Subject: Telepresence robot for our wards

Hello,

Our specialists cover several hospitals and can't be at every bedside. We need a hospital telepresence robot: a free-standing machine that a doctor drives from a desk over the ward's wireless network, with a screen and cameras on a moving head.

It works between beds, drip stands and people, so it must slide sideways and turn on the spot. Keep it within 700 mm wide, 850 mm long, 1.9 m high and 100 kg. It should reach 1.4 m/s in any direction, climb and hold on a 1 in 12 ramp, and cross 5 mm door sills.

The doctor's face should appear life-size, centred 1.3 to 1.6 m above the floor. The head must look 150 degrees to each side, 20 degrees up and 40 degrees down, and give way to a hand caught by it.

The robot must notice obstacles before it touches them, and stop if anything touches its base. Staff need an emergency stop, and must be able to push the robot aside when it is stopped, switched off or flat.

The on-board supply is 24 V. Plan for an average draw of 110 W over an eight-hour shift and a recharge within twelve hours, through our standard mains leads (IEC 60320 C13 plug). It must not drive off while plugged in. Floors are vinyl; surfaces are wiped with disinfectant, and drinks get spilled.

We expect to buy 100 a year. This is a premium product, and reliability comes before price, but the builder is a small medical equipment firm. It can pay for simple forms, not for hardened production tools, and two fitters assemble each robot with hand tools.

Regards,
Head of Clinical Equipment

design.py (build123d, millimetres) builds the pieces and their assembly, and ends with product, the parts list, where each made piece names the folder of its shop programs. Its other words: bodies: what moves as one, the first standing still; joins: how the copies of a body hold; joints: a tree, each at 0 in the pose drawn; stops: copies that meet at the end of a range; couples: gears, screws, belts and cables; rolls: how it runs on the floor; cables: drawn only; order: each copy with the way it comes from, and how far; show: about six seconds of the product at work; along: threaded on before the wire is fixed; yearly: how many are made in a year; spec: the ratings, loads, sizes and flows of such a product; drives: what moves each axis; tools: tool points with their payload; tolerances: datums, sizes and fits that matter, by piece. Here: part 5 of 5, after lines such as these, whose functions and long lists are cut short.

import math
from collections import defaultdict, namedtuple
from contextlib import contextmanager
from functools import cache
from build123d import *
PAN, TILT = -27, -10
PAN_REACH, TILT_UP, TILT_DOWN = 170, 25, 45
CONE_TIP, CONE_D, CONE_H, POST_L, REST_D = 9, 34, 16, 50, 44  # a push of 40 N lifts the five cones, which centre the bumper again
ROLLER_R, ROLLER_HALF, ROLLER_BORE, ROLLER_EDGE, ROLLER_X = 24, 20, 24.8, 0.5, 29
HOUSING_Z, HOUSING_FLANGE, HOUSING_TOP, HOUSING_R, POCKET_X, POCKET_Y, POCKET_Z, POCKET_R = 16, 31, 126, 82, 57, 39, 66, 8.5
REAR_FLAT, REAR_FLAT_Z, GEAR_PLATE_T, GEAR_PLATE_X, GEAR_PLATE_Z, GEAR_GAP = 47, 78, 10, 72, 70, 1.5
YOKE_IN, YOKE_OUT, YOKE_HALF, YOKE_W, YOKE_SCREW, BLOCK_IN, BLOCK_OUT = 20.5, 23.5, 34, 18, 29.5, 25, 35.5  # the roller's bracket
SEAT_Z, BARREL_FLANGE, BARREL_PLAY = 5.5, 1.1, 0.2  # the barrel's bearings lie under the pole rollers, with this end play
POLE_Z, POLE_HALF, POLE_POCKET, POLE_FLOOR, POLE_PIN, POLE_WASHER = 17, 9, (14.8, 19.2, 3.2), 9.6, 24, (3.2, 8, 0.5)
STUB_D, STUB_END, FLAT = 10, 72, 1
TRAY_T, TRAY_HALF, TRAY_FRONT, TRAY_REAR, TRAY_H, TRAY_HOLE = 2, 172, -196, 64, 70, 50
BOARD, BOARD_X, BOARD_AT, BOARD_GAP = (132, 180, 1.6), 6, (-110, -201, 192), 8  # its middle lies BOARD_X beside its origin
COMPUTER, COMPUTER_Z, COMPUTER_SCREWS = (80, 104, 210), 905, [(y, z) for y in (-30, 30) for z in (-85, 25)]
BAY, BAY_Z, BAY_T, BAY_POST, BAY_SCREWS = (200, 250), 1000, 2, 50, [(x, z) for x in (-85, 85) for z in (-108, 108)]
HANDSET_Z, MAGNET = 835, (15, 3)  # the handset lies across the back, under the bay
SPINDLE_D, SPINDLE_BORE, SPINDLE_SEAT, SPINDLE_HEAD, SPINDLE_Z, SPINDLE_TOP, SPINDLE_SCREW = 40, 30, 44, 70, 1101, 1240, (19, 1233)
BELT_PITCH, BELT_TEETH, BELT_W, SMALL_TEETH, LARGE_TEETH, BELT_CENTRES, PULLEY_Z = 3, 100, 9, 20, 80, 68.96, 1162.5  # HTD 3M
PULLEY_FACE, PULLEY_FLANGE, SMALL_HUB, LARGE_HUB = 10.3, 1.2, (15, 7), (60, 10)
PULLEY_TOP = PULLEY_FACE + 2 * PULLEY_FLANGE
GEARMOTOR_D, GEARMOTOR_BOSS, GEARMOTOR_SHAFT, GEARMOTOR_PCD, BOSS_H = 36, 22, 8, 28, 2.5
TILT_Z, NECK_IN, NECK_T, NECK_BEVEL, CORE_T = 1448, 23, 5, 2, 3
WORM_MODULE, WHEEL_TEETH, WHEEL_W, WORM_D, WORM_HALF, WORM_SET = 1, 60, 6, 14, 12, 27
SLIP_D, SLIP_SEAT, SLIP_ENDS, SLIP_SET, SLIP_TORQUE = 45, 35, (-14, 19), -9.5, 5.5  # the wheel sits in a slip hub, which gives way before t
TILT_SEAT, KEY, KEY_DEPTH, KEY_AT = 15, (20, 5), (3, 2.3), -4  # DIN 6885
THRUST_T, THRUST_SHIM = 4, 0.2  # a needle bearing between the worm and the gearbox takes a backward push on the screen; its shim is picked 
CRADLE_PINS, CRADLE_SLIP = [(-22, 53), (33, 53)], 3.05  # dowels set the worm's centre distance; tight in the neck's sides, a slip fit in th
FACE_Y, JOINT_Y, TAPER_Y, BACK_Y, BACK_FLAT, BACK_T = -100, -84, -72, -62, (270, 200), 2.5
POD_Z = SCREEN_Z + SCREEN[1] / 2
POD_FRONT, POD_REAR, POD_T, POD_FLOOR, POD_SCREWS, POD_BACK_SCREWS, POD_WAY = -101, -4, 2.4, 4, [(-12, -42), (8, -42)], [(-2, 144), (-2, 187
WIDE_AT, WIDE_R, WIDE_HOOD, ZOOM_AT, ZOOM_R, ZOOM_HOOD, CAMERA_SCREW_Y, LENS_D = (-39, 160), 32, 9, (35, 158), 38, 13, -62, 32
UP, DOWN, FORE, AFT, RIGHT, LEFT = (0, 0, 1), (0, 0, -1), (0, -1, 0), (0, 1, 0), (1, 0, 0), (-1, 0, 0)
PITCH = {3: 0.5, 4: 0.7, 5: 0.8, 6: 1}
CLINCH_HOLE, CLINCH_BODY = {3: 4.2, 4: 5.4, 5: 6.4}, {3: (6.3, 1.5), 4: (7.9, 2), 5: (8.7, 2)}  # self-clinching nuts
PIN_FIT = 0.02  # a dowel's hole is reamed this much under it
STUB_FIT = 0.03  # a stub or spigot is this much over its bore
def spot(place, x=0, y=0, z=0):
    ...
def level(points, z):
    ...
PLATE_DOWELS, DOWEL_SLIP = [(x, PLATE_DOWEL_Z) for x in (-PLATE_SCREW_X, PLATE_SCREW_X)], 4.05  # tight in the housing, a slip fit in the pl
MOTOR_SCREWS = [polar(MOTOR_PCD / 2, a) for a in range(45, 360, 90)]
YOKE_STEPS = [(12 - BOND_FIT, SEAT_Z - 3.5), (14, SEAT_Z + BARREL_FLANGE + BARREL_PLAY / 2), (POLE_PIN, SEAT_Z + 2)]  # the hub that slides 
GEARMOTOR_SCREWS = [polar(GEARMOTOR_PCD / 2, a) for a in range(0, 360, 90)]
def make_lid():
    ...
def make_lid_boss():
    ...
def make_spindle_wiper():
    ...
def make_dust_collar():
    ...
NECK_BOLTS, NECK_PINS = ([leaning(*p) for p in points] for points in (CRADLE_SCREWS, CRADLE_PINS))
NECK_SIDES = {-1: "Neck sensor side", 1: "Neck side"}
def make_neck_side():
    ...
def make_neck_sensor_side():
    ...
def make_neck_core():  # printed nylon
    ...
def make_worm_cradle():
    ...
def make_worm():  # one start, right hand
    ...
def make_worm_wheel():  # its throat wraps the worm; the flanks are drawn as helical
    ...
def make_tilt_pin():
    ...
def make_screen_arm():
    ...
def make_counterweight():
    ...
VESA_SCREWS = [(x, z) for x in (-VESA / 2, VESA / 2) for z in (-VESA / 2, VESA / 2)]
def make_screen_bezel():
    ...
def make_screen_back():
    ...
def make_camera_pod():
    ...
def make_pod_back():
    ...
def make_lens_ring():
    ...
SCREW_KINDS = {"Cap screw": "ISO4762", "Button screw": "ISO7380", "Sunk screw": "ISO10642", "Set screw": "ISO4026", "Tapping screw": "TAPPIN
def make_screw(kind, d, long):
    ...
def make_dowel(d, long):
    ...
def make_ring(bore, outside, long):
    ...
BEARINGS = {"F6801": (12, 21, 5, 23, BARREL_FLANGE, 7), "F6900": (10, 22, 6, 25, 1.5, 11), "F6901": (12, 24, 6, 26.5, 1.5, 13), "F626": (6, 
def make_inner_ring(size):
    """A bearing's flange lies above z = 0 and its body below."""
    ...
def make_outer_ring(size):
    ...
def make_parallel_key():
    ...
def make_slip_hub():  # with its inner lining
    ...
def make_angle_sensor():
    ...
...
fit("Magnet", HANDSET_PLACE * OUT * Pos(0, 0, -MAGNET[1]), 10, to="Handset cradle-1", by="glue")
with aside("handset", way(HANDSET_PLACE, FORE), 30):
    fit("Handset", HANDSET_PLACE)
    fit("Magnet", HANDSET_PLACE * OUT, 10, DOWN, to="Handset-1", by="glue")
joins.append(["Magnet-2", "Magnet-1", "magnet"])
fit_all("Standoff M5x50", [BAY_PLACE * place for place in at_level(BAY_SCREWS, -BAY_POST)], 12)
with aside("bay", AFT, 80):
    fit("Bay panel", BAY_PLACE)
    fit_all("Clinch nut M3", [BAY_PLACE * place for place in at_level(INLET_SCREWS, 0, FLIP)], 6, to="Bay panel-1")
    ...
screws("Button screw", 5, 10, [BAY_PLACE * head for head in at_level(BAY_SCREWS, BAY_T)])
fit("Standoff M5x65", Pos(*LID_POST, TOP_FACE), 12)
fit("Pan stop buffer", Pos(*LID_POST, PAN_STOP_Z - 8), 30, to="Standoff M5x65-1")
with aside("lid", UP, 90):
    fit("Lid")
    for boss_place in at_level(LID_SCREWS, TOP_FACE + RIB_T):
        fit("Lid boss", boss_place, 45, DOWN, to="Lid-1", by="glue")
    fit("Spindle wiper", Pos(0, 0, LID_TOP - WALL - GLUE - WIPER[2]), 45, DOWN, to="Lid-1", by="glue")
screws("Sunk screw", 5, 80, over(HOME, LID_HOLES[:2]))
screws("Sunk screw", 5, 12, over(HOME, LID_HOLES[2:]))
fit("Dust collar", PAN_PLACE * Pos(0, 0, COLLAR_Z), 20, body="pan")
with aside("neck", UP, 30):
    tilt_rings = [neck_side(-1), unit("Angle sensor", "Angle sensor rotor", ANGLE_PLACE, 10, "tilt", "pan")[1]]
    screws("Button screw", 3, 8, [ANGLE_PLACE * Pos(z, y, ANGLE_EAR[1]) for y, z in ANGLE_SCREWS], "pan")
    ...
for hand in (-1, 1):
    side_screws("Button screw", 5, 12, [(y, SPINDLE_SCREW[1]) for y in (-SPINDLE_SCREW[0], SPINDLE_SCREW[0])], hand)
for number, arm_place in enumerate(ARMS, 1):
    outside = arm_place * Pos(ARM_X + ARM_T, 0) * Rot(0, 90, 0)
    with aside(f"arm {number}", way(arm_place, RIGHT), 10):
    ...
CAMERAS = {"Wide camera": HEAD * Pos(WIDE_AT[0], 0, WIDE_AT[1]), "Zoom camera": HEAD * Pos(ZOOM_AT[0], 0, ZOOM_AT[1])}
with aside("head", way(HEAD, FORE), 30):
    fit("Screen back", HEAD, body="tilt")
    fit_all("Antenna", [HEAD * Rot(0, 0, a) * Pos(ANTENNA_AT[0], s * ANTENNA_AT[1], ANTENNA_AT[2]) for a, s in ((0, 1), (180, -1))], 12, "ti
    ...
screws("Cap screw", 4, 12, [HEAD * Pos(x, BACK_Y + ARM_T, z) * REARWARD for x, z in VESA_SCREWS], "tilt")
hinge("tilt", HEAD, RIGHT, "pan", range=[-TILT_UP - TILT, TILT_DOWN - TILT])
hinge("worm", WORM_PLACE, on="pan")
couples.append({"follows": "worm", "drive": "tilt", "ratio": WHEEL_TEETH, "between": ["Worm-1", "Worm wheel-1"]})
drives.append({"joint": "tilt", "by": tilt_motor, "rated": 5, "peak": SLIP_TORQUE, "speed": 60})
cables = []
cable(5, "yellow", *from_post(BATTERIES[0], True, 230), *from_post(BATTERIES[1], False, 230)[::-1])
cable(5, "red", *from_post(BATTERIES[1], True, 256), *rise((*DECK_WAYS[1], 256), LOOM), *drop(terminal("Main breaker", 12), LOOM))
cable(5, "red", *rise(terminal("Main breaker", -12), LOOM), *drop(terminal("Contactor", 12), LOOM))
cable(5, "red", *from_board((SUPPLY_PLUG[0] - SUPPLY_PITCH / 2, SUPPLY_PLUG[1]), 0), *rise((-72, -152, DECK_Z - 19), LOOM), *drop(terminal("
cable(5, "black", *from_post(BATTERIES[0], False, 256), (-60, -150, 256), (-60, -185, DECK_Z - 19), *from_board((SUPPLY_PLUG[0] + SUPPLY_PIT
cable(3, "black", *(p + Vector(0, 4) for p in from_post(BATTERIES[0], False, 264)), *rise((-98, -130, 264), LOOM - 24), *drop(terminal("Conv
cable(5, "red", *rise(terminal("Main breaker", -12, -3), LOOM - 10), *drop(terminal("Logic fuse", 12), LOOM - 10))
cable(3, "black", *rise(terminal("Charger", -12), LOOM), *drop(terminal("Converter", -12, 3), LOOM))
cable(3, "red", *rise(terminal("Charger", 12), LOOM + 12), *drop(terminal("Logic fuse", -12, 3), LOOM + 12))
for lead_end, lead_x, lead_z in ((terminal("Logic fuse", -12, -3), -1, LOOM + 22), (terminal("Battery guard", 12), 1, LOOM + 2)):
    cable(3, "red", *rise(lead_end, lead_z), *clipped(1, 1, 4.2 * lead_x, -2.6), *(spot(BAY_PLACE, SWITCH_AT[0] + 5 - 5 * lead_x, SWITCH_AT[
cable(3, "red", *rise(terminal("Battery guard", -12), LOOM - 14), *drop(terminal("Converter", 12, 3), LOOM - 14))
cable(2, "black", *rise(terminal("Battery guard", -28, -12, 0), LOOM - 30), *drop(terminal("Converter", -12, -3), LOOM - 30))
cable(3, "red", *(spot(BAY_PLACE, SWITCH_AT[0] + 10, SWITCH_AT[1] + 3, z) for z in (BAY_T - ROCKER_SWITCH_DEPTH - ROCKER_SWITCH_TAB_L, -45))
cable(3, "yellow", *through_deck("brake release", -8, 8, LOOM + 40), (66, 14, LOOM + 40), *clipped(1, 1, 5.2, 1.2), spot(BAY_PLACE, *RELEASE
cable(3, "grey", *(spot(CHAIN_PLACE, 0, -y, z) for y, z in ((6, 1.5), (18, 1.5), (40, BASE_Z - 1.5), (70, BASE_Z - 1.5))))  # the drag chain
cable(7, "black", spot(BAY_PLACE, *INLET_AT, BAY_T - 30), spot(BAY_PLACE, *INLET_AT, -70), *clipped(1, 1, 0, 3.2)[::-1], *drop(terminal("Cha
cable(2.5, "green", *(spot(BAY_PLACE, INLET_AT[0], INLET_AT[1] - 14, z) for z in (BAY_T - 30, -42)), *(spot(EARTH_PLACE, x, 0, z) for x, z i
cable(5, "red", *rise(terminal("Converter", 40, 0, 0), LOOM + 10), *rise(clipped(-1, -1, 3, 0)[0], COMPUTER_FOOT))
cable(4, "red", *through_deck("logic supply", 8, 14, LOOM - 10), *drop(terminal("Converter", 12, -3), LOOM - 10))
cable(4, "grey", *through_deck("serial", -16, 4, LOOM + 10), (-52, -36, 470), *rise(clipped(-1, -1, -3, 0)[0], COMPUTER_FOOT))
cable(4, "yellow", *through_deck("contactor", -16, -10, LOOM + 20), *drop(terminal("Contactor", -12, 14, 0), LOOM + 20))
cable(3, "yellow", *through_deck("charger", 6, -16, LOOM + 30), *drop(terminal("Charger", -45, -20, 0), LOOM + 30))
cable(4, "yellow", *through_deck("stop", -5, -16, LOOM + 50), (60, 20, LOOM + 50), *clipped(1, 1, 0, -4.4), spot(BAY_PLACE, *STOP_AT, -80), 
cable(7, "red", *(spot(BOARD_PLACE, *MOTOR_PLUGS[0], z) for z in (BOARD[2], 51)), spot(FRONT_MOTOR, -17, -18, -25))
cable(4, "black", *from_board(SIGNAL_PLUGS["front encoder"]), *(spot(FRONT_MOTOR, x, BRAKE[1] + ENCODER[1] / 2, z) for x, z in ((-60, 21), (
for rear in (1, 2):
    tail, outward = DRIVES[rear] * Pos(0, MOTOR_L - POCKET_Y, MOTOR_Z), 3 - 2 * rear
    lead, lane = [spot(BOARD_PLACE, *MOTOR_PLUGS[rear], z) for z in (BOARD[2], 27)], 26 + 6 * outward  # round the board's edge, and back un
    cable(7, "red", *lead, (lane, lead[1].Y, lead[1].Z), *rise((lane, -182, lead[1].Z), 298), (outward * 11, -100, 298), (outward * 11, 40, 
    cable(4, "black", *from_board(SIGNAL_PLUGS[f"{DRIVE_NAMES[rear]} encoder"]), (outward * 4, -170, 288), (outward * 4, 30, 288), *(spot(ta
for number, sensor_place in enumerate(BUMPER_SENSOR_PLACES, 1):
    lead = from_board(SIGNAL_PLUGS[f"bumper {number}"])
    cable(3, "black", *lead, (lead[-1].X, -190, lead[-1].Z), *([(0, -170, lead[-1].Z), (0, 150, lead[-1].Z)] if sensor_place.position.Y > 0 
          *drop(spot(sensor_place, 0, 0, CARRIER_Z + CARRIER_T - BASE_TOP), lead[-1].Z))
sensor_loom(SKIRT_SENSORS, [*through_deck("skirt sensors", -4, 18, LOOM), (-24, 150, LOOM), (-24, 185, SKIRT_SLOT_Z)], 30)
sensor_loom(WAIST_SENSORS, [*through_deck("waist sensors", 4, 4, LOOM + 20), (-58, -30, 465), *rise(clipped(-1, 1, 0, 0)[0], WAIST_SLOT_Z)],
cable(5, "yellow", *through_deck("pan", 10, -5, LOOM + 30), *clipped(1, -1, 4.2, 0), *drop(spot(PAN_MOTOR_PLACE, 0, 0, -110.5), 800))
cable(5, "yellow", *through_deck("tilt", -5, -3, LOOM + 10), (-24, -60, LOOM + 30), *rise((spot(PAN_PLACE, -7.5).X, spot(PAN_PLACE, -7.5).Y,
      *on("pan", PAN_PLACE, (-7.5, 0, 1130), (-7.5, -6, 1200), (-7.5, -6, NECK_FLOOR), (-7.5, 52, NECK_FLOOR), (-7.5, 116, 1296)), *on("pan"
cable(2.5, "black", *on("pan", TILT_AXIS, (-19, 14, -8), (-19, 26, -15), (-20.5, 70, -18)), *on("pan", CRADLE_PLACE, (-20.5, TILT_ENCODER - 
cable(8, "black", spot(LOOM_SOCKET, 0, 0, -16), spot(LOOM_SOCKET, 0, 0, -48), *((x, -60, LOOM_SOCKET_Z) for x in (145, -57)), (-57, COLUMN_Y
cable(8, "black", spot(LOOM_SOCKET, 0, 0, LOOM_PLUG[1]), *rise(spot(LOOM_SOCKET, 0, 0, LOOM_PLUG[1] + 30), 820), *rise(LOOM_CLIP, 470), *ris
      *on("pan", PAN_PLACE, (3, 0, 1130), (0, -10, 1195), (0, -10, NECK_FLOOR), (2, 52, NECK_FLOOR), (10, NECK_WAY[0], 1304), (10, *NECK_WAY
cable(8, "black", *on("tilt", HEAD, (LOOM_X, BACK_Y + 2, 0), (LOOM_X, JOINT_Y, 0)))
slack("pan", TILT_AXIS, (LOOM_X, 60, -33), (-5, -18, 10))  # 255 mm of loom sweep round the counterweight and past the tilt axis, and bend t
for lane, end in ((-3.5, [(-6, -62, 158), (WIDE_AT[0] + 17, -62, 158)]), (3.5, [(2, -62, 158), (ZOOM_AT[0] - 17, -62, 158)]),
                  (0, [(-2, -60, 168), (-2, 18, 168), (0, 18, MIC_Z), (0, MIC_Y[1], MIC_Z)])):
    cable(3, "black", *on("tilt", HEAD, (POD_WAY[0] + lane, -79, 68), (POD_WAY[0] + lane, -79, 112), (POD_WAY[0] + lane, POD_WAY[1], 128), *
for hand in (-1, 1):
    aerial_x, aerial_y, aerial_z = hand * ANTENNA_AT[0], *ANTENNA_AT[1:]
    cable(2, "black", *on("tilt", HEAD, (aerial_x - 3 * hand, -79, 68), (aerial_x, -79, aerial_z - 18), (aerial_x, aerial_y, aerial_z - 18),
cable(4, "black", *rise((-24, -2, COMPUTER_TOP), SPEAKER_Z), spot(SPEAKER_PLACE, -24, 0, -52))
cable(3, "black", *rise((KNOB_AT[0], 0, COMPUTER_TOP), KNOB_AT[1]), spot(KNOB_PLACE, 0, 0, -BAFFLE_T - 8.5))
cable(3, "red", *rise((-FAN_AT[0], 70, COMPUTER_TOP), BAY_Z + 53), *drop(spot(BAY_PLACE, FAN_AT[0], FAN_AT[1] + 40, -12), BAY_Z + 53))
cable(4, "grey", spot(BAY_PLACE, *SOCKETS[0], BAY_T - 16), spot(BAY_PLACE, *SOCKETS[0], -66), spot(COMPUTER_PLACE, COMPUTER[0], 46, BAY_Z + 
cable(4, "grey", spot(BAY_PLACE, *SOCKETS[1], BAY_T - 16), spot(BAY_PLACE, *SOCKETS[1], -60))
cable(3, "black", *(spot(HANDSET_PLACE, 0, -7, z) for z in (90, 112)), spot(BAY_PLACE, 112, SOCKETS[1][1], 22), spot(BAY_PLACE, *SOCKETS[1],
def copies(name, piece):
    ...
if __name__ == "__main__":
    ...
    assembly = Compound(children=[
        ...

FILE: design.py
        *copies("Lid", make_lid()),  # Lid
        *copies("Lid boss", make_lid_boss()),  # Lid boss
        *copies("Spindle wiper", make_spindle_wiper()),  # Spindle wiper
        *copies("Dust collar", make_dust_collar()),  # Dust collar
        *copies("Neck side", make_neck_side()),  # Neck side
        *copies("Neck sensor side", make_neck_sensor_side()),  # Neck sensor side
        *copies("Angle sensor", make_angle_sensor()),  # Angle sensor
        *copies("Angle sensor rotor", make_angle_sensor_rotor()),  # Angle sensor rotor
        *copies("Dowel 5x12", make_dowel(5, 12)),  # Dowel 5x12
        *copies("Bearing F6901 outer ring", make_outer_ring("F6901")),  # Bearing F6901 outer ring
        *copies("Bearing F6901 inner ring", make_inner_ring("F6901")),  # Bearing F6901 inner ring

        *copies("Tilt pin", make_tilt_pin()),  # Tilt pin
        *copies("Parallel key", make_parallel_key()),  # Parallel key
        *copies("Slip hub", make_slip_hub()),  # Slip hub
        *copies("Worm wheel", make_worm_wheel()),  # Worm wheel
        *copies("Slip hub nut", make_slip_hub_nut()),  # Slip hub nut
        *copies("Worm cradle", make_worm_cradle()),  # Worm cradle
        *copies("Dowel 3x12", make_dowel(3, 12)),  # Dowel 3x12
        *copies("Bearing F626 outer ring", make_outer_ring("F626")),  # Bearing F626 outer ring
        *copies("Bearing F626 inner ring", make_inner_ring("F626")),  # Bearing F626 inner ring
        *copies("Worm", make_worm()),  # Worm
        *copies("E-clip", make_circlip(5, 11, 0.7, 4.1)),  # E-clip
        *copies("Shim ring", make_ring(8.06, 14, THRUST_SHIM)),  # Shim ring
        *copies("Thrust bearing", make_ring(8.1, 21, THRUST_T)),  # Thrust bearing
        *copies("Tilt motor", make_motor(GEARMOTOR_D, 83.5, (32, 14), GEARMOTOR_BOSS, GEARMOTOR_SHAFT, GEARMOTOR_SCREWS, 3)),  # Tilt motor
        *copies("Tilt motor shaft", make_motor_shaft(GEARMOTOR_SHAFT, -19.5, 20, FLAT, 8)),  # Tilt motor shaft
        *copies("Neck core", make_neck_core()),  # Neck core
        *copies("Loom grommet", make_loom_grommet()),  # Loom grommet
        *copies("Screen arm", make_screen_arm()),  # Screen arm
        *copies("Counterweight", make_counterweight()),  # Counterweight
        *copies("Large washer", make_ring(5.3, 15, 1)),  # Large washer
        *copies("Screen back", make_screen_back()),  # Screen back
        *copies("Antenna", make_antenna()),  # Antenna
        *copies("Antenna nut", make_panel_nut(6, 9, 3)),  # Antenna nut
        *copies("Display", make_display()),  # Display
        *copies("Screen bezel", make_screen_bezel()),  # Screen bezel
        *copies("Panel gasket", make_panel_gasket()),  # Panel gasket
        *copies("Camera pod", make_camera_pod()),  # Camera pod
        *copies("Wide camera", make_camera(WIDE_AT, 40)),  # Wide camera
        *copies("Zoom camera", make_camera(ZOOM_AT, 68)),  # Zoom camera
        *copies("Pod back", make_pod_back()),  # Pod back
        *copies("Lens ring", make_lens_ring()),  # Lens ring
        *copies("Microphone", make_microphone()),  # Microphone
        *copies("Windscreen", make_windscreen()),  # Windscreen
        *copies("Button screw M3x5 with nylon patch", make_screw("Button screw", 3, 5)),  # Button screw M3x5 with nylon patch
        *copies("Button screw M3x8 with nylon patch", make_screw("Button screw", 3, 8)),  # Button screw M3x8 with nylon patch
        *copies("Button screw M3x12 with nylon patch", make_screw("Button screw", 3, 12)),  # Button screw M3x12 with nylon patch
        *copies("Button screw M4x8 with nylon patch", make_screw("Button screw", 4, 8)),  # Button screw M4x8 with nylon patch
        *copies("Button screw M4x10 with nylon patch", make_screw("Button screw", 4, 10)),  # Button screw M4x10 with nylon patch
        *copies("Button screw M4x12 with nylon patch", make_screw("Button screw", 4, 12)),  # Button screw M4x12 with nylon patch
        *copies("Button screw M5x10 with nylon patch", make_screw("Button screw", 5, 10)),  # Button screw M5x10 with nylon patch
        *copies("Button screw M5x12 with nylon patch", make_screw("Button screw", 5, 12)),  # Button screw M5x12 with nylon patch
        *copies("Cap screw M3x10 with nylon patch", make_screw("Cap screw", 3, 10)),  # Cap screw M3x10 with nylon patch
        *copies("Cap screw M4x8 with nylon patch", make_screw("Cap screw", 4, 8)),  # Cap screw M4x8 with nylon patch
        *copies("Cap screw M4x12 with nylon patch", make_screw("Cap screw", 4, 12)),  # Cap screw M4x12 with nylon patch
        *copies("Cap screw M4x16 with nylon patch", make_screw("Cap screw", 4, 16)),  # Cap screw M4x16 with nylon patch
        *copies("Cap screw M4x20 with nylon patch", make_screw("Cap screw", 4, 20)),  # Cap screw M4x20 with nylon patch
        *copies("Cap screw M4x30 with nylon patch", make_screw("Cap screw", 4, 30)),  # Cap screw M4x30 with nylon patch
        *copies("Cap screw M5x12 with nylon patch", make_screw("Cap screw", 5, 12)),  # Cap screw M5x12 with nylon patch
        *copies("Cap screw M5x16 with nylon patch", make_screw("Cap screw", 5, 16)),  # Cap screw M5x16 with nylon patch
        *copies("Cap screw M5x20 with nylon patch", make_screw("Cap screw", 5, 20)),  # Cap screw M5x20 with nylon patch
        *copies("Cap screw M5x30 with nylon patch", make_screw("Cap screw", 5, 30)),  # Cap screw M5x30 with nylon patch
        *copies("Cap screw M6x12 with nylon patch", make_screw("Cap screw", 6, 12)),  # Cap screw M6x12 with nylon patch
        *copies("Set screw M3x3 with nylon patch", make_screw("Set screw", 3, 3)),  # Set screw M3x3 with nylon patch
        *copies("Set screw M3x4 with nylon patch", make_screw("Set screw", 3, 4)),  # Set screw M3x4 with nylon patch
        *copies("Set screw M4x5 with nylon patch", make_screw("Set screw", 4, 5)),  # Set screw M4x5 with nylon patch
        *copies("Set screw M4x6 with nylon patch", make_screw("Set screw", 4, 6)),  # Set screw M4x6 with nylon patch
        *copies("Set screw M4x12 with nylon patch", make_screw("Set screw", 4, 12)),  # Set screw M4x12 with nylon patch
        *copies("Set screw M5x8 with nylon patch", make_screw("Set screw", 5, 8)),  # Set screw M5x8 with nylon patch
        *copies("Sunk screw M3x8 with nylon patch", make_screw("Sunk screw", 3, 8)),  # Sunk screw M3x8 with nylon patch
        *copies("Sunk screw M4x10 with nylon patch", make_screw("Sunk screw", 4, 10)),  # Sunk screw M4x10 with nylon patch
        *copies("Sunk screw M4x16 with nylon patch", make_screw("Sunk screw", 4, 16)),  # Sunk screw M4x16 with nylon patch
        *copies("Sunk screw M5x12 with nylon patch", make_screw("Sunk screw", 5, 12)),  # Sunk screw M5x12 with nylon patch
        *copies("Sunk screw M5x16 with nylon patch", make_screw("Sunk screw", 5, 16)),  # Sunk screw M5x16 with nylon patch
        *copies("Sunk screw M5x55 with nylon patch", make_screw("Sunk screw", 5, 55)),  # Sunk screw M5x55 with nylon patch
        *copies("Sunk screw M5x80 with nylon patch", make_screw("Sunk screw", 5, 80)),  # Sunk screw M5x80 with nylon patch
        *copies("Tapping screw 2.9x6.5", make_screw("Tapping screw", 2.9, 6.5)),  # Tapping screw 2.9x6.5
        *copies("Tapping screw 2.9x13", make_screw("Tapping screw", 2.9, 13)),  # Tapping screw 2.9x13
        *copies("Tapping screw 3.5x16", make_screw("Tapping screw", 3.5, 16)),  # Tapping screw 3.5x16
    ])

BLUE, BLACK, BRIGHT = "#64819c paint", "black paint", "aluminium"
BAR, SHEET, STEEL, COVER = "aluminium 6061-T6", "aluminium 5052-H32", "steel C45", "ABS V0"
MADE = {
    (BAR, BRIGHT): ["Drive housing", "Gear plate", "Fork", "Cover block", "Shell block", "Catch post", "Deck pad", "Top plate", "Pan housing", "Worm cradle", "Lens ring", "Bumper arm"],
    ("PTFE", "white plastic"): ["Bumper rest"],
    (BAR, BLACK): ["Deck", "Pan spindle", *NECK_SIDES.values(), "Speaker ring"],
    ("aluminium 6063-T6", BRIGHT): ["Shelf angle", "Battery spacer"],
    (SHEET, BRIGHT): ["Hat bracket", "Belly tray", "Battery strap", "Board bracket", "Upright", "Speaker baffle", "Bay panel"],
    (SHEET, BLACK): ["Sensor ring", "Waist shelf", "Speaker grille"],
    ("structural steel S355", BLACK): ["Base plate", "Screen arm"],
    (SHEET, "#a9afb8 paint"): ["Nose hatch"],
    (STEEL, "nickel"): ["Primary roller", "Pole roller", "Extension plate", "End block"],
    (STEEL, "steel"): ["Drive stub", "Idle stub", "Pinion", "Roller gear", "Worm", "Tilt pin"],
    ("mild steel S235", "blackened steel"): ["Counterweight"],
    ("phosphor bronze", "bronze"): ["Idler hub"],
    ("spring steel", "steel"): ["Bumper spring"],
    ("phenolic laminate", "#7a4426 plastic"): ["Idler"],
    ("acetal (POM)", "black plastic"): ["Retainer", "Guide roller", "Centring cone", "Dust collar", "Floor prop"],
    ("TPU", "#c9a56a plastic"): ["Ball"],
    (COVER, BLUE): ["Front band", "Rear band", "Skirt", "Waist", "Torso front", "Torso rear", "Lid"],
    (COVER, "black plastic"): ["Bumper upper", "Bumper lower", "Bumper carrier", "Waist rim", "Lower front rib", "Lower rear rib", "Upper front rib", "Upper rear rib", "Lid boss"],
    ("acrylic", "black plastic"): ["Waist window"],
    ("rubber NBR", "black rubber"): ["Spindle wiper"],
    ("PA12", BLACK): ["Neck core", "Screen bezel", "Screen back", "Camera pod", "Pod back", "Handset cradle"],
    ("FR4", "green"): ["Motion board"],
}


def thread(d, start, end, male=False, pitch=None):
    return {"male": male, "d": d, "pitch": pitch or PITCH[d], "from": list(start), "to": list(end)}


def bought(name, finish, grams, *threads, **more):
    return {"bought": name, "finish": finish, "grams": grams, **({"threads": list(threads)} if threads else {}), **more}


def face_threads(points, d):
    return [thread(d, top, foot) for top, foot in zip(level(points, 0), level(points, -8))]


DRIVE_MOTOR = "DC servo motor 24 V 150 W, 3000 rpm, 0.4 N m, 1.2 N m peak, with 500-line encoder and spring-applied brake 0.5 N m, 7 W, with release lever"
PAN_MOTOR, TILT_MOTOR = (f"DC motor 24 V with encoder and 36 mm planetary gearbox, {rating}" for rating in ("60 rpm, 3 N m", "1100 rpm, 0.2 N m"))
TILT_SENSOR = "hollow-shaft absolute Hall angle sensor 5 V, 12 bit, PWM output, bore 15"
BRIGHT_SCREWS = [("Button screw", 4, 12), ("Tapping screw", 2.9, 6.5)]
STOP_BUTTON = "latching emergency stop button for a 22.3 mm hole, two break contacts"
RELEASE_BUTTON = "push button M16 x 1, flush, one momentary make contact on two tabs, 3 A"
LOOM_CONNECTOR = "push-pull panel socket M16 and its 18 mm plug, 30 poles and two coaxial"
EARTH_TERMINAL, POWER_SWITCH = "crimp ring terminal M4, blue, 1.5-2.5 mm2", "rectangular rocker switch 31 x 25, cut-out 28.5 x 22, 1-pole, 16 A"
BOUGHT = {
    **{name: {"bought": f"{SCREW_KINDS[kind]} {name.split()[2]}", "finish": "zinc steel" if (kind, d, long) in BRIGHT_SCREWS else "blackened steel"} for name, (kind, d, long) in screw_sizes.items()},
    **{name: {"bought": f"ISO2338 {name.split()[-1]}"} for name in places if name.startswith("Dowel")},
    **{f"Dowel {d}x{long}": bought(f"hardened dowel pin ISO8734 {d} x {long}, 58 HRC", "steel", grams, material="bearing steel 100Cr6") for d, long, grams in ((3, POLE_PIN, 1.3), (6, 35, 8), (6, 40, 9))},
    "Spring pin": bought("slotted spring pin ISO 8752 3 x 16, heavy duty, 6.32 kN", "blackened steel", 0.5, material="spring steel", flexible=True),
    "Needle bearing HK0306": bought("drawn cup needle bearing HK0306, 3 x 6.5 x 6, greased", "steel", 1),
    "Needle bearing HK0608": bought("drawn cup needle bearing HK0608, 6 x 10 x 8, greased", "steel", 2.1),
    "Thrust washer": bought("steel-backed PTFE thrust washer 3.2 x 8 x 0.5", "steel", 0.15),
    "Stub wave washer": bought("wave spring washer 10 x 16 x 0.2, for 10 mm shaft, 30 N", "steel", 0.2, material="spring steel", flexible=True),
    "Pan wave washer": bought("wave spring washer for bearing 6808, 51.6 x 46 x 0.5, 3.8 high free, 80 N", "steel", 1.7, material="spring steel", flexible=True),
    "Shim ring": bought("shim ring 8 x 14 x 0.2, steel, DIN 988", "steel", 0.2),
    "Parallel key": bought("parallel key DIN6885 A 5 x 5 x 20, steel C45", "steel", 3.7, material=STEEL),
    "Worm wheel": bought("throated worm wheel, module 1, 60 teeth, for a one-start right-hand worm of 14 mm, bored 35, greased", "bronze", 100, material="phosphor bronze"),
    "Slip hub": bought(f"friction slip hub 2 to 10 N m, 45 x 33, bore 15 with keyway, set to {SLIP_TORQUE} N m", "blackened steel", 230,
                       thread(SLIP_SEAT, (0, 0, WHEEL_W), (0, 0, SLIP_ENDS[1]), True, 1.5), thread(4, (SLIP_D / 2, 0, SLIP_SET), (TILT_SEAT / 2 + KEY_DEPTH[1], 0, SLIP_SET))),
    "Slip hub nut": bought("adjusting nut M35 x 1.5 of the slip hub, with its disc spring, pressure ring and lining", "blackened steel", 55, thread(SLIP_SEAT, (0, 0, 6), (0, 0, 14), pitch=1.5)),
    **{f"Bearing {size} {ring} ring": bought(f"ball bearing {size}-2RS, {d} x {outside} x {width}", "steel", round(grams * share, 1))
       for size, (d, outside, width, _, _, grams) in BEARINGS.items() for ring, share in (("inner", 0.35), ("outer", 0.65))},
    **{f"Shoulder screw 8x{long}": bought(f"shoulder screw ISO7379 8 x {long}, M6, with nylon patch", "steel", grams, thread(6, (0, 0, -2.6), (0, 0, -11), True)) for long, grams in ((20, 15), (POST_L, 27))},
    **{f"Standoff M5x{long}": bought(f"hexagon standoff M5 x {long}, male-female, steel", "zinc steel", round(0.42 * long), thread(5, (0, 0, 0), (0, 0, -8), True), thread(5, (0, 0, long), (0, 0, long - 12)))
       for long in (BAY_POST, 60, 65)},
    **{f"Clinch nut M{d}": {"bought": f"CLINCH M{d}"} for d in CLINCH_HOLE},
    "Earth stud": {"bought": "STUD M4x12"},
    "Earth nut": {"bought": "ISO10511 M4"},
    "Earth washer": bought("serrated lock washer DIN 6798 A 4.3, 8 x 0.8", "zinc steel", 0.2, material="spring steel"),
    "Ring terminal terminal": bought(EARTH_TERMINAL, "tin", 0.74, material="copper, tinned"),
    "Ring terminal sleeve": bought(EARTH_TERMINAL, "blue plastic", 0.09, material="pvc"),
    "Rocker switch housing": bought(POWER_SWITCH, "black plastic", 9.4, material="pa66"),
    "Rocker switch rocker": bought(POWER_SWITCH, "black plastic", 3.1, material="pa66"),
    "Deck grommet": bought("snap-in cable bush for a 60 mm hole in 6 mm plate", "black plastic", 6, material="PP"),
    "Cable clip": bought("push-in cable clip 14 mm, barbed peg for a 4.8 mm hole", "black plastic", 1.5, material="PA6"),
    "Thrust bearing": bought("needle thrust bearing AXK0821 with two AS washers, 8 x 21 x 4", "steel", 6),
    "Clinch standoff": {"bought": f"STANDOFF M3x{TRAY_T + BOARD_GAP}"},
    "Magnet": {"bought": f"MAGNET {MAGNET[0]}x{MAGNET[1]}"},
    "E-clip": {"bought": "DIN6799 5"},
    "Circlip": bought("shaft circlip DIN 471 40 x 1.75, groove 37.5 x 1.85", "blackened steel", 6, material="spring steel", flexible=True),
    "Large washer": bought("large washer ISO7093 M5, 15 x 1", "blackened steel", 1.2),
    "Bumper buffer": bought("solid EPDM strip 15 x 12, 70 Shore A, 2.2 m long", "black rubber", 450, material="rubber EPDM"),
    "Pan stop buffer": bought("rubber sleeve 14 x 8 x 16", "black rubber", 2, material="rubber"),
    "Ball core": bought("phenolic resin ball 140 mm", "#7a4426 plastic", 1870, material="bakelite"),
    "Ball plug": bought("two-part casting urethane, 60 Shore D, 0.2 ml", "#c9a56a plastic", 0.25, material="TPU"),
    "Drive motor": bought(DRIVE_MOTOR, "black paint", 1920, *face_threads(MOTOR_SCREWS, 4)),
    "Drive motor shaft": bought(DRIVE_MOTOR, "steel", 10),
    "Pan motor": bought(PAN_MOTOR, "steel", 390, *face_threads(GEARMOTOR_SCREWS, 3)),
    "Pan motor shaft": bought(PAN_MOTOR, "steel", 20),
    "Tilt motor": bought(TILT_MOTOR, "steel", 320, *face_threads(GEARMOTOR_SCREWS, 3)),
    "Tilt motor shaft": bought(TILT_MOTOR, "steel", 20),
    "Angle sensor": bought(TILT_SENSOR, "black plastic", 9),
    "Angle sensor rotor": bought(TILT_SENSOR, "black plastic", 2, material="acetal (POM)"),
    "Pan pulley": bought(f"timing pulley HTD 3M, {LARGE_TEETH} teeth, for 9 mm belt, bore {SPINDLE_SEAT}", BRIGHT, 140, thread(5, *((r, 0, PULLEY_TOP + LARGE_HUB[1] / 2) for r in (LARGE_HUB[0] / 2, SPINDLE_SEAT / 2)))),
    "Motor pulley": bought(f"timing pulley HTD 3M, {SMALL_TEETH} teeth, for 9 mm belt, bore {GEARMOTOR_SHAFT}", BRIGHT, 11, thread(3, *((r, 0, PULLEY_TOP + SMALL_HUB[1] / 2) for r in (SMALL_HUB[0] / 2, GEARMOTOR_SHAFT / 2)))),
    "Pan belt": bought(f"timing belt HTD 3M, {BELT_TEETH * BELT_PITCH} long, {BELT_W} wide", "black rubber", 6, material="rubber"),
    "Battery": bought("lithium iron phosphate battery, size U1, 12.8 V 50 Ah, 196 x 130 x 155, with built-in protection, for two in series, with carrying strap and terminal boots", "dark grey plastic", 5500,
                      *(thread(6, top, foot) for top, foot in zip(level(POSTS, POST_TOP), level(POSTS, POST_TOP - 10)))),
    "Post fuse": bought("battery post fuse 50 A, 58 V, breaks 10 kA, M6 stud, with cover", "red plastic", 40, thread(6, (0, 0, 0), (0, 0, -8), True)),
    "Battery pad": bought("self-adhesive EPDM foam tape 25 x 6, 280 long", "black foam", 5, material="foam"),
    "Charger": bought("medical charger for 24 V lithium iron phosphate batteries, 29.2 V 5 A, 100 to 240 V, double insulated, IP65, with drive inhibit contact", BRIGHT, 900),
    "Converter": bought("DC converter 24 V to 12 V 10 A", BRIGHT, 350),
    "Contactor": bought("DC contactor 24 V 50 A", "black plastic", 190),
    "Main breaker": bought("DC circuit breaker 40 A with manual trip, as battery isolator", "black plastic", 90),
    "Logic fuse": bought("fuse holder with 10 A blade fuse", "black plastic", 40),
    "Battery guard": bought("low-voltage disconnect 24 V 20 A, off under 24.8 V for a minute, on again at 26.4 V, 1 mA when off", "black plastic", 150),
    "Computer": bought("fanless computer 12 V 40 W with 802.11 radio, IEEE 1394, VGA and audio amplifier", BRIGHT, 2200, *(thread(4, (0, y, z), (8, y, z)) for y, z in COMPUTER_SCREWS)),
    "Range sensor": bought("infrared range sensor 5 V, 10 to 80 cm, RS-485", "black plastic", 5),
    "Bumper sensor": bought("optical position sensor 5 V, 30 mm", "black plastic", 6),
    "Loudspeaker": bought("loudspeaker 160 mm, 8 ohm 15 W", "black paint", 620),
    "Volume potentiometer": bought("rotary potentiometer 16 mm, 10k log, knurled shaft 6 x 30, M7", "zinc steel", 9, thread(7, (0, 0, 0), (0, 0, 7), True, 0.75)),
    "Potentiometer nut": bought("panel nut M7 x 0.75", "zinc steel", 1, thread(7, (0, 0, 0), (0, 0, 2), pitch=0.75)),
    "Volume knob": bought("push-on knob 30 mm for 6 mm shaft", "black plastic", 9, material="ABS"),
    "Fan": bought("fan 80 x 25, 12 V 2 W", "black plastic", 80),
    "Fan nut": {"bought": "ISO4032 M4"},
    "Release button": bought(RELEASE_BUTTON, "stainless steel", 13.7, thread(16, (0, 0, 0), (0, 0, -15), True, 1)),
    "Release button head": bought(RELEASE_BUTTON, "stainless steel", 2.3),
    "Mains inlet": bought("IEC 60320 C14 inlet with fuse, 250 V 10 A", "black plastic", 18),
    "Stop button": bought(STOP_BUTTON, "yellow plastic", 35, thread(22, (0, 0, -0.5), (0, 0, -13), True, 1.5)),
    "Stop button head": bought(STOP_BUTTON, "red plastic", 15),
    "Stop button nut": bought("panel nut M22 x 1.5", "black plastic", 3, thread(22, (0, 0, 0), (0, 0, 6), pitch=1.5)),
    "Instrument socket": bought("circular panel socket GX16, 6 poles", "nickel", 12, thread(16, (0, 0, 0), (0, 0, -9), True, 1)),
    "Socket nut": bought("panel nut M16 x 1", "nickel", 3, thread(16, (0, 0, 0), (0, 0, 3), pitch=1)),
    "Loom socket": bought(LOOM_CONNECTOR, "nickel", 20, thread(16, (0, 0, 0), (0, 0, -9), True, 1)),
    "Loom plug": bought(LOOM_CONNECTOR, "nickel", 35),
    "Loom grommet": bought("split grommet for a 22 mm hole in 5 mm wall, bore 8", "black rubber", 3, material="rubber"),
    "Panel gasket": bought("self-adhesive foam tape 6 x 2, 1130 long", "black foam", 2, material="foam"),
    "Handset": bought("privacy handset", "black plastic", 160),
    "Display": bought("15 inch open-frame LCD, 1024 x 768, 12 V 18 W, VESA 100", "#27313d plastic", 2100, *(thread(4, (x, BACK_Y - BACK_T, z), (x, BACK_Y - BACK_T - 8, z)) for x, z in VESA_SCREWS)),
    **{name: bought(f"{kind}, IEEE 1394, 12 V 3 W", "black plastic", grams, thread(4, *((0, CAMERA_SCREW_Y, POD_Z + POD_FLOOR - z + deep) for deep in (0, 8))))
       for name, kind, grams, z in (("Wide camera", "wide-angle camera", 110, WIDE_AT[1]), ("Zoom camera", "zoom block camera", 230, ZOOM_AT[1]))},
    "Microphone": bought("directional microphone 20 x 105", "black paint", 70),
    "Windscreen": bought("foam windscreen for 20 mm microphone", "black foam", 3, material="foam"),
    "Antenna": bought("rod antenna 2.4 and 5 GHz, M6 stud", "black plastic", 12, thread(6, (0, 0, 0), (0, 0, -8), True)),
    "Antenna nut": bought("panel nut M6", "nickel", 1, thread(6, (0, 0, 0), (0, 0, 3))),
}

product = {
    "name": "Hospital telepresence robot",
    "yearly": 100,
    "pieces": {**{name: {"folder": name.lower().replace(" ", "_"), "material": material, "finish": finish} for (material, finish), names in MADE.items() for name in names}, **BOUGHT},
    "bodies": dict(members),
    "joins": joins,
    "joints": joints,
    "couples": couples,
    "drives": drives,
    # The three balls' driven directions are 120 degrees apart, so the robot moves in any direction and turns on the spot; only straight ahead is named
    "rolls": {"along": FORE, "wheels": [[f"{name} ball", f"Ball-{k}"] for k, name in enumerate(DRIVE_NAMES, 1)]},
    "tools": [{"on": "Zoom camera-1", "at": list(spot(CAMERAS["Zoom camera"], 0, POD_FRONT)), "payload_kg": 0}],
    "stops": [{"joint": "pan", "at": s * PAN_REACH - PAN, "between": ["Dowel 6x40-1", "Pan stop buffer-1"]} for s in (-1, 1)]
             + [{"joint": "tilt", "at": end - TILT, "between": ["Screen arm-1", "Dowel 5x12-2"]} for end in (-TILT_UP, TILT_DOWN)],

    # Rails: 24 V, 40 A from the two batteries, each with a 50 A fuse on its plus post, through the main breaker (the isolator, under the nose hatch); the contactor switches it to the ball bridges.
    #   24 V through the 10 A logic fuse, the power switch and the battery guard to the converter (12 V, 10 A) and to the board: its 5 V, 3 A and 3.3 V supplies, the stop loop and the head's bridges.
    #   The guard sheds all of these at 24.8 V, with about a tenth of the charge left: after 9 hours or more at 110 W. The board reads the battery on this feed.
    #   The charger feeds 24 V, 5 A in between that fuse and the switch, so it charges with the robot off; mains from the fused inlet to the charger; earth to the stud of the bare bay panel, whose posts earth the frame.
    # Ball motors: 6.3 A, and 16 A for two seconds at a sill; a MOSFET bridge with a shunt and a slow 10 A fuse each; a 7 mm four-core lead carries motor and brake; their encoders on 4 mm leads to the board's timers.
    # Brakes: 0.3 A each from the stop loop, through a switch on the board that halves the volts once they are open. Without power they hold 170 N, where a ramp of 1 in 12 pulls 74, and stop the robot in 0.3 m from 0.9 m/s.
    #   They are open while the robot runs, and at rest on the level the servos give way to 40 N, so that a push rolls it aside instead of tipping it.
    #   The release button opens them from ahead of the power switch and the guard, on a 3 mm lead; with no battery, their levers do.
    # Pan and tilt motors: one DRV8871 each, limited to 0.7 and 1.9 A, on a fused 24 V rail of their own that stays live on the charger; a 5 mm lead carries motor and encoder, and for the tilt its angle sensor too.
    #   The pan finds its zero on a stop. The tilt's sensor is absolute; when it lags the motor's encoder, the hub is slipping, and the head backs off 10 degrees.
    # Stop loop: 24 V through the stop button and the charger's inhibit contact, which opens on mains, to the contactor's coil and the brakes; 3 and 4 mm leads.
    #   The board's watchdog drops them 0.1 s after the controller's last pulse, and a latch keeps them off until the controller starts them anew. The button's second contact cuts the gate drivers' enable.
    #   The stop button and the watchdog also cut the head's rail. The bridges' capacitors are charged through 47 ohm before the contactor closes.
    # Plugs on the board that fit each other have the same pin-out; the stop button, contactor, charger, brake release and serial link each have a plug that fits nowhere else.
    # Range sensors: two 5 V bus looms to the board. Bumper sensors: a 3 mm lead each, through a divider, to an analogue input.
    # Computer: 12 V; serial lead to the board; leads to the speaker, volume knob, fan (12 V) and sockets; an 8 mm loom, through its plug on the column, to the display, cameras, microphone and aerials.
    "cables": cables,
    "tolerances": {"Drive housing": {"general": "ISO 2768-mK", "features": [{"at": [x, 5 - POCKET_Y, z], "d": 4 - PIN_FIT, "size": "H7", "position": 0.04} for x, z in PLATE_DOWELS]},
                   "Gear plate": {"general": "ISO 2768-mK", "features": [{"at": [x, z, GEAR_PLATE_T / 2], "d": DOWEL_SLIP, "size": "H7", "position": 0.04} for x, z in PLATE_DOWELS]},
                   "Primary roller": {"general": "ISO 2768-mK", "features": [{"at": [ROLLER_BORE / 2 - 0.5, 0, s * SEAT_Z], "place": 0.02} for s in (-1, 1)]},
                   "Extension plate": {"general": "ISO 2768-mK", "datums": [[YOKE_SCREW, YOKE_W / 3, YOKE_IN]], "features": [{"at": [YOKE_STEPS[1][0] / 2 - 0.5, 0, YOKE_STEPS[1][1]], "place": 0.02}]},
                   "End block": {"general": "ISO 2768-mK", "features": [{"at": [s * YOKE_IN, YOKE_W / 3, YOKE_SCREW], "place": 0.02} for s in (-1, 1)]},
                   **{side: {"general": "ISO 2768-mK", "features": [{"at": [hand * y, z, NECK_T / 2], "d": 3 - PIN_FIT, "size": "H7", "position": 0.05} for y, z in NECK_PINS]} for hand, side in NECK_SIDES.items()},
                   "Worm cradle": {"general": "ISO 2768-mK", "features": [{"at": [s * (NECK_IN - 4), y, z], "d": CRADLE_SLIP, "size": "H7", "position": 0.05} for s in (-1, 1) for y, z in CRADLE_PINS]},
                   **{stub: {"general": "ISO 2768-mK", "features": [{"at": [0, 0, z], "d": d, "size": "js6"} for z, d in ((BLOCK_OUT - 5, STUB_D + STUB_FIT), (POCKET_Y + 2, STUB_D))]} for stub in ("Drive stub", "Idle stub")}},
    "order": orders[0],
    "show": [{"move": {"roll": 500, "pan": -PAN, "tilt": -TILT}, "seconds": 1.5},
             {"move": {"front ball": 180, "pan": 120}, "seconds": 1.5},
             {"move": {"tilt": 40}, "seconds": 1}, {"move": {"pan": -60, "tilt": -10}, "seconds": 2}],
    "spec": {"size": [765, 626, 1700], "grams": 90700, "volts": 24, "watts": 110, "run_hours": 8},
}
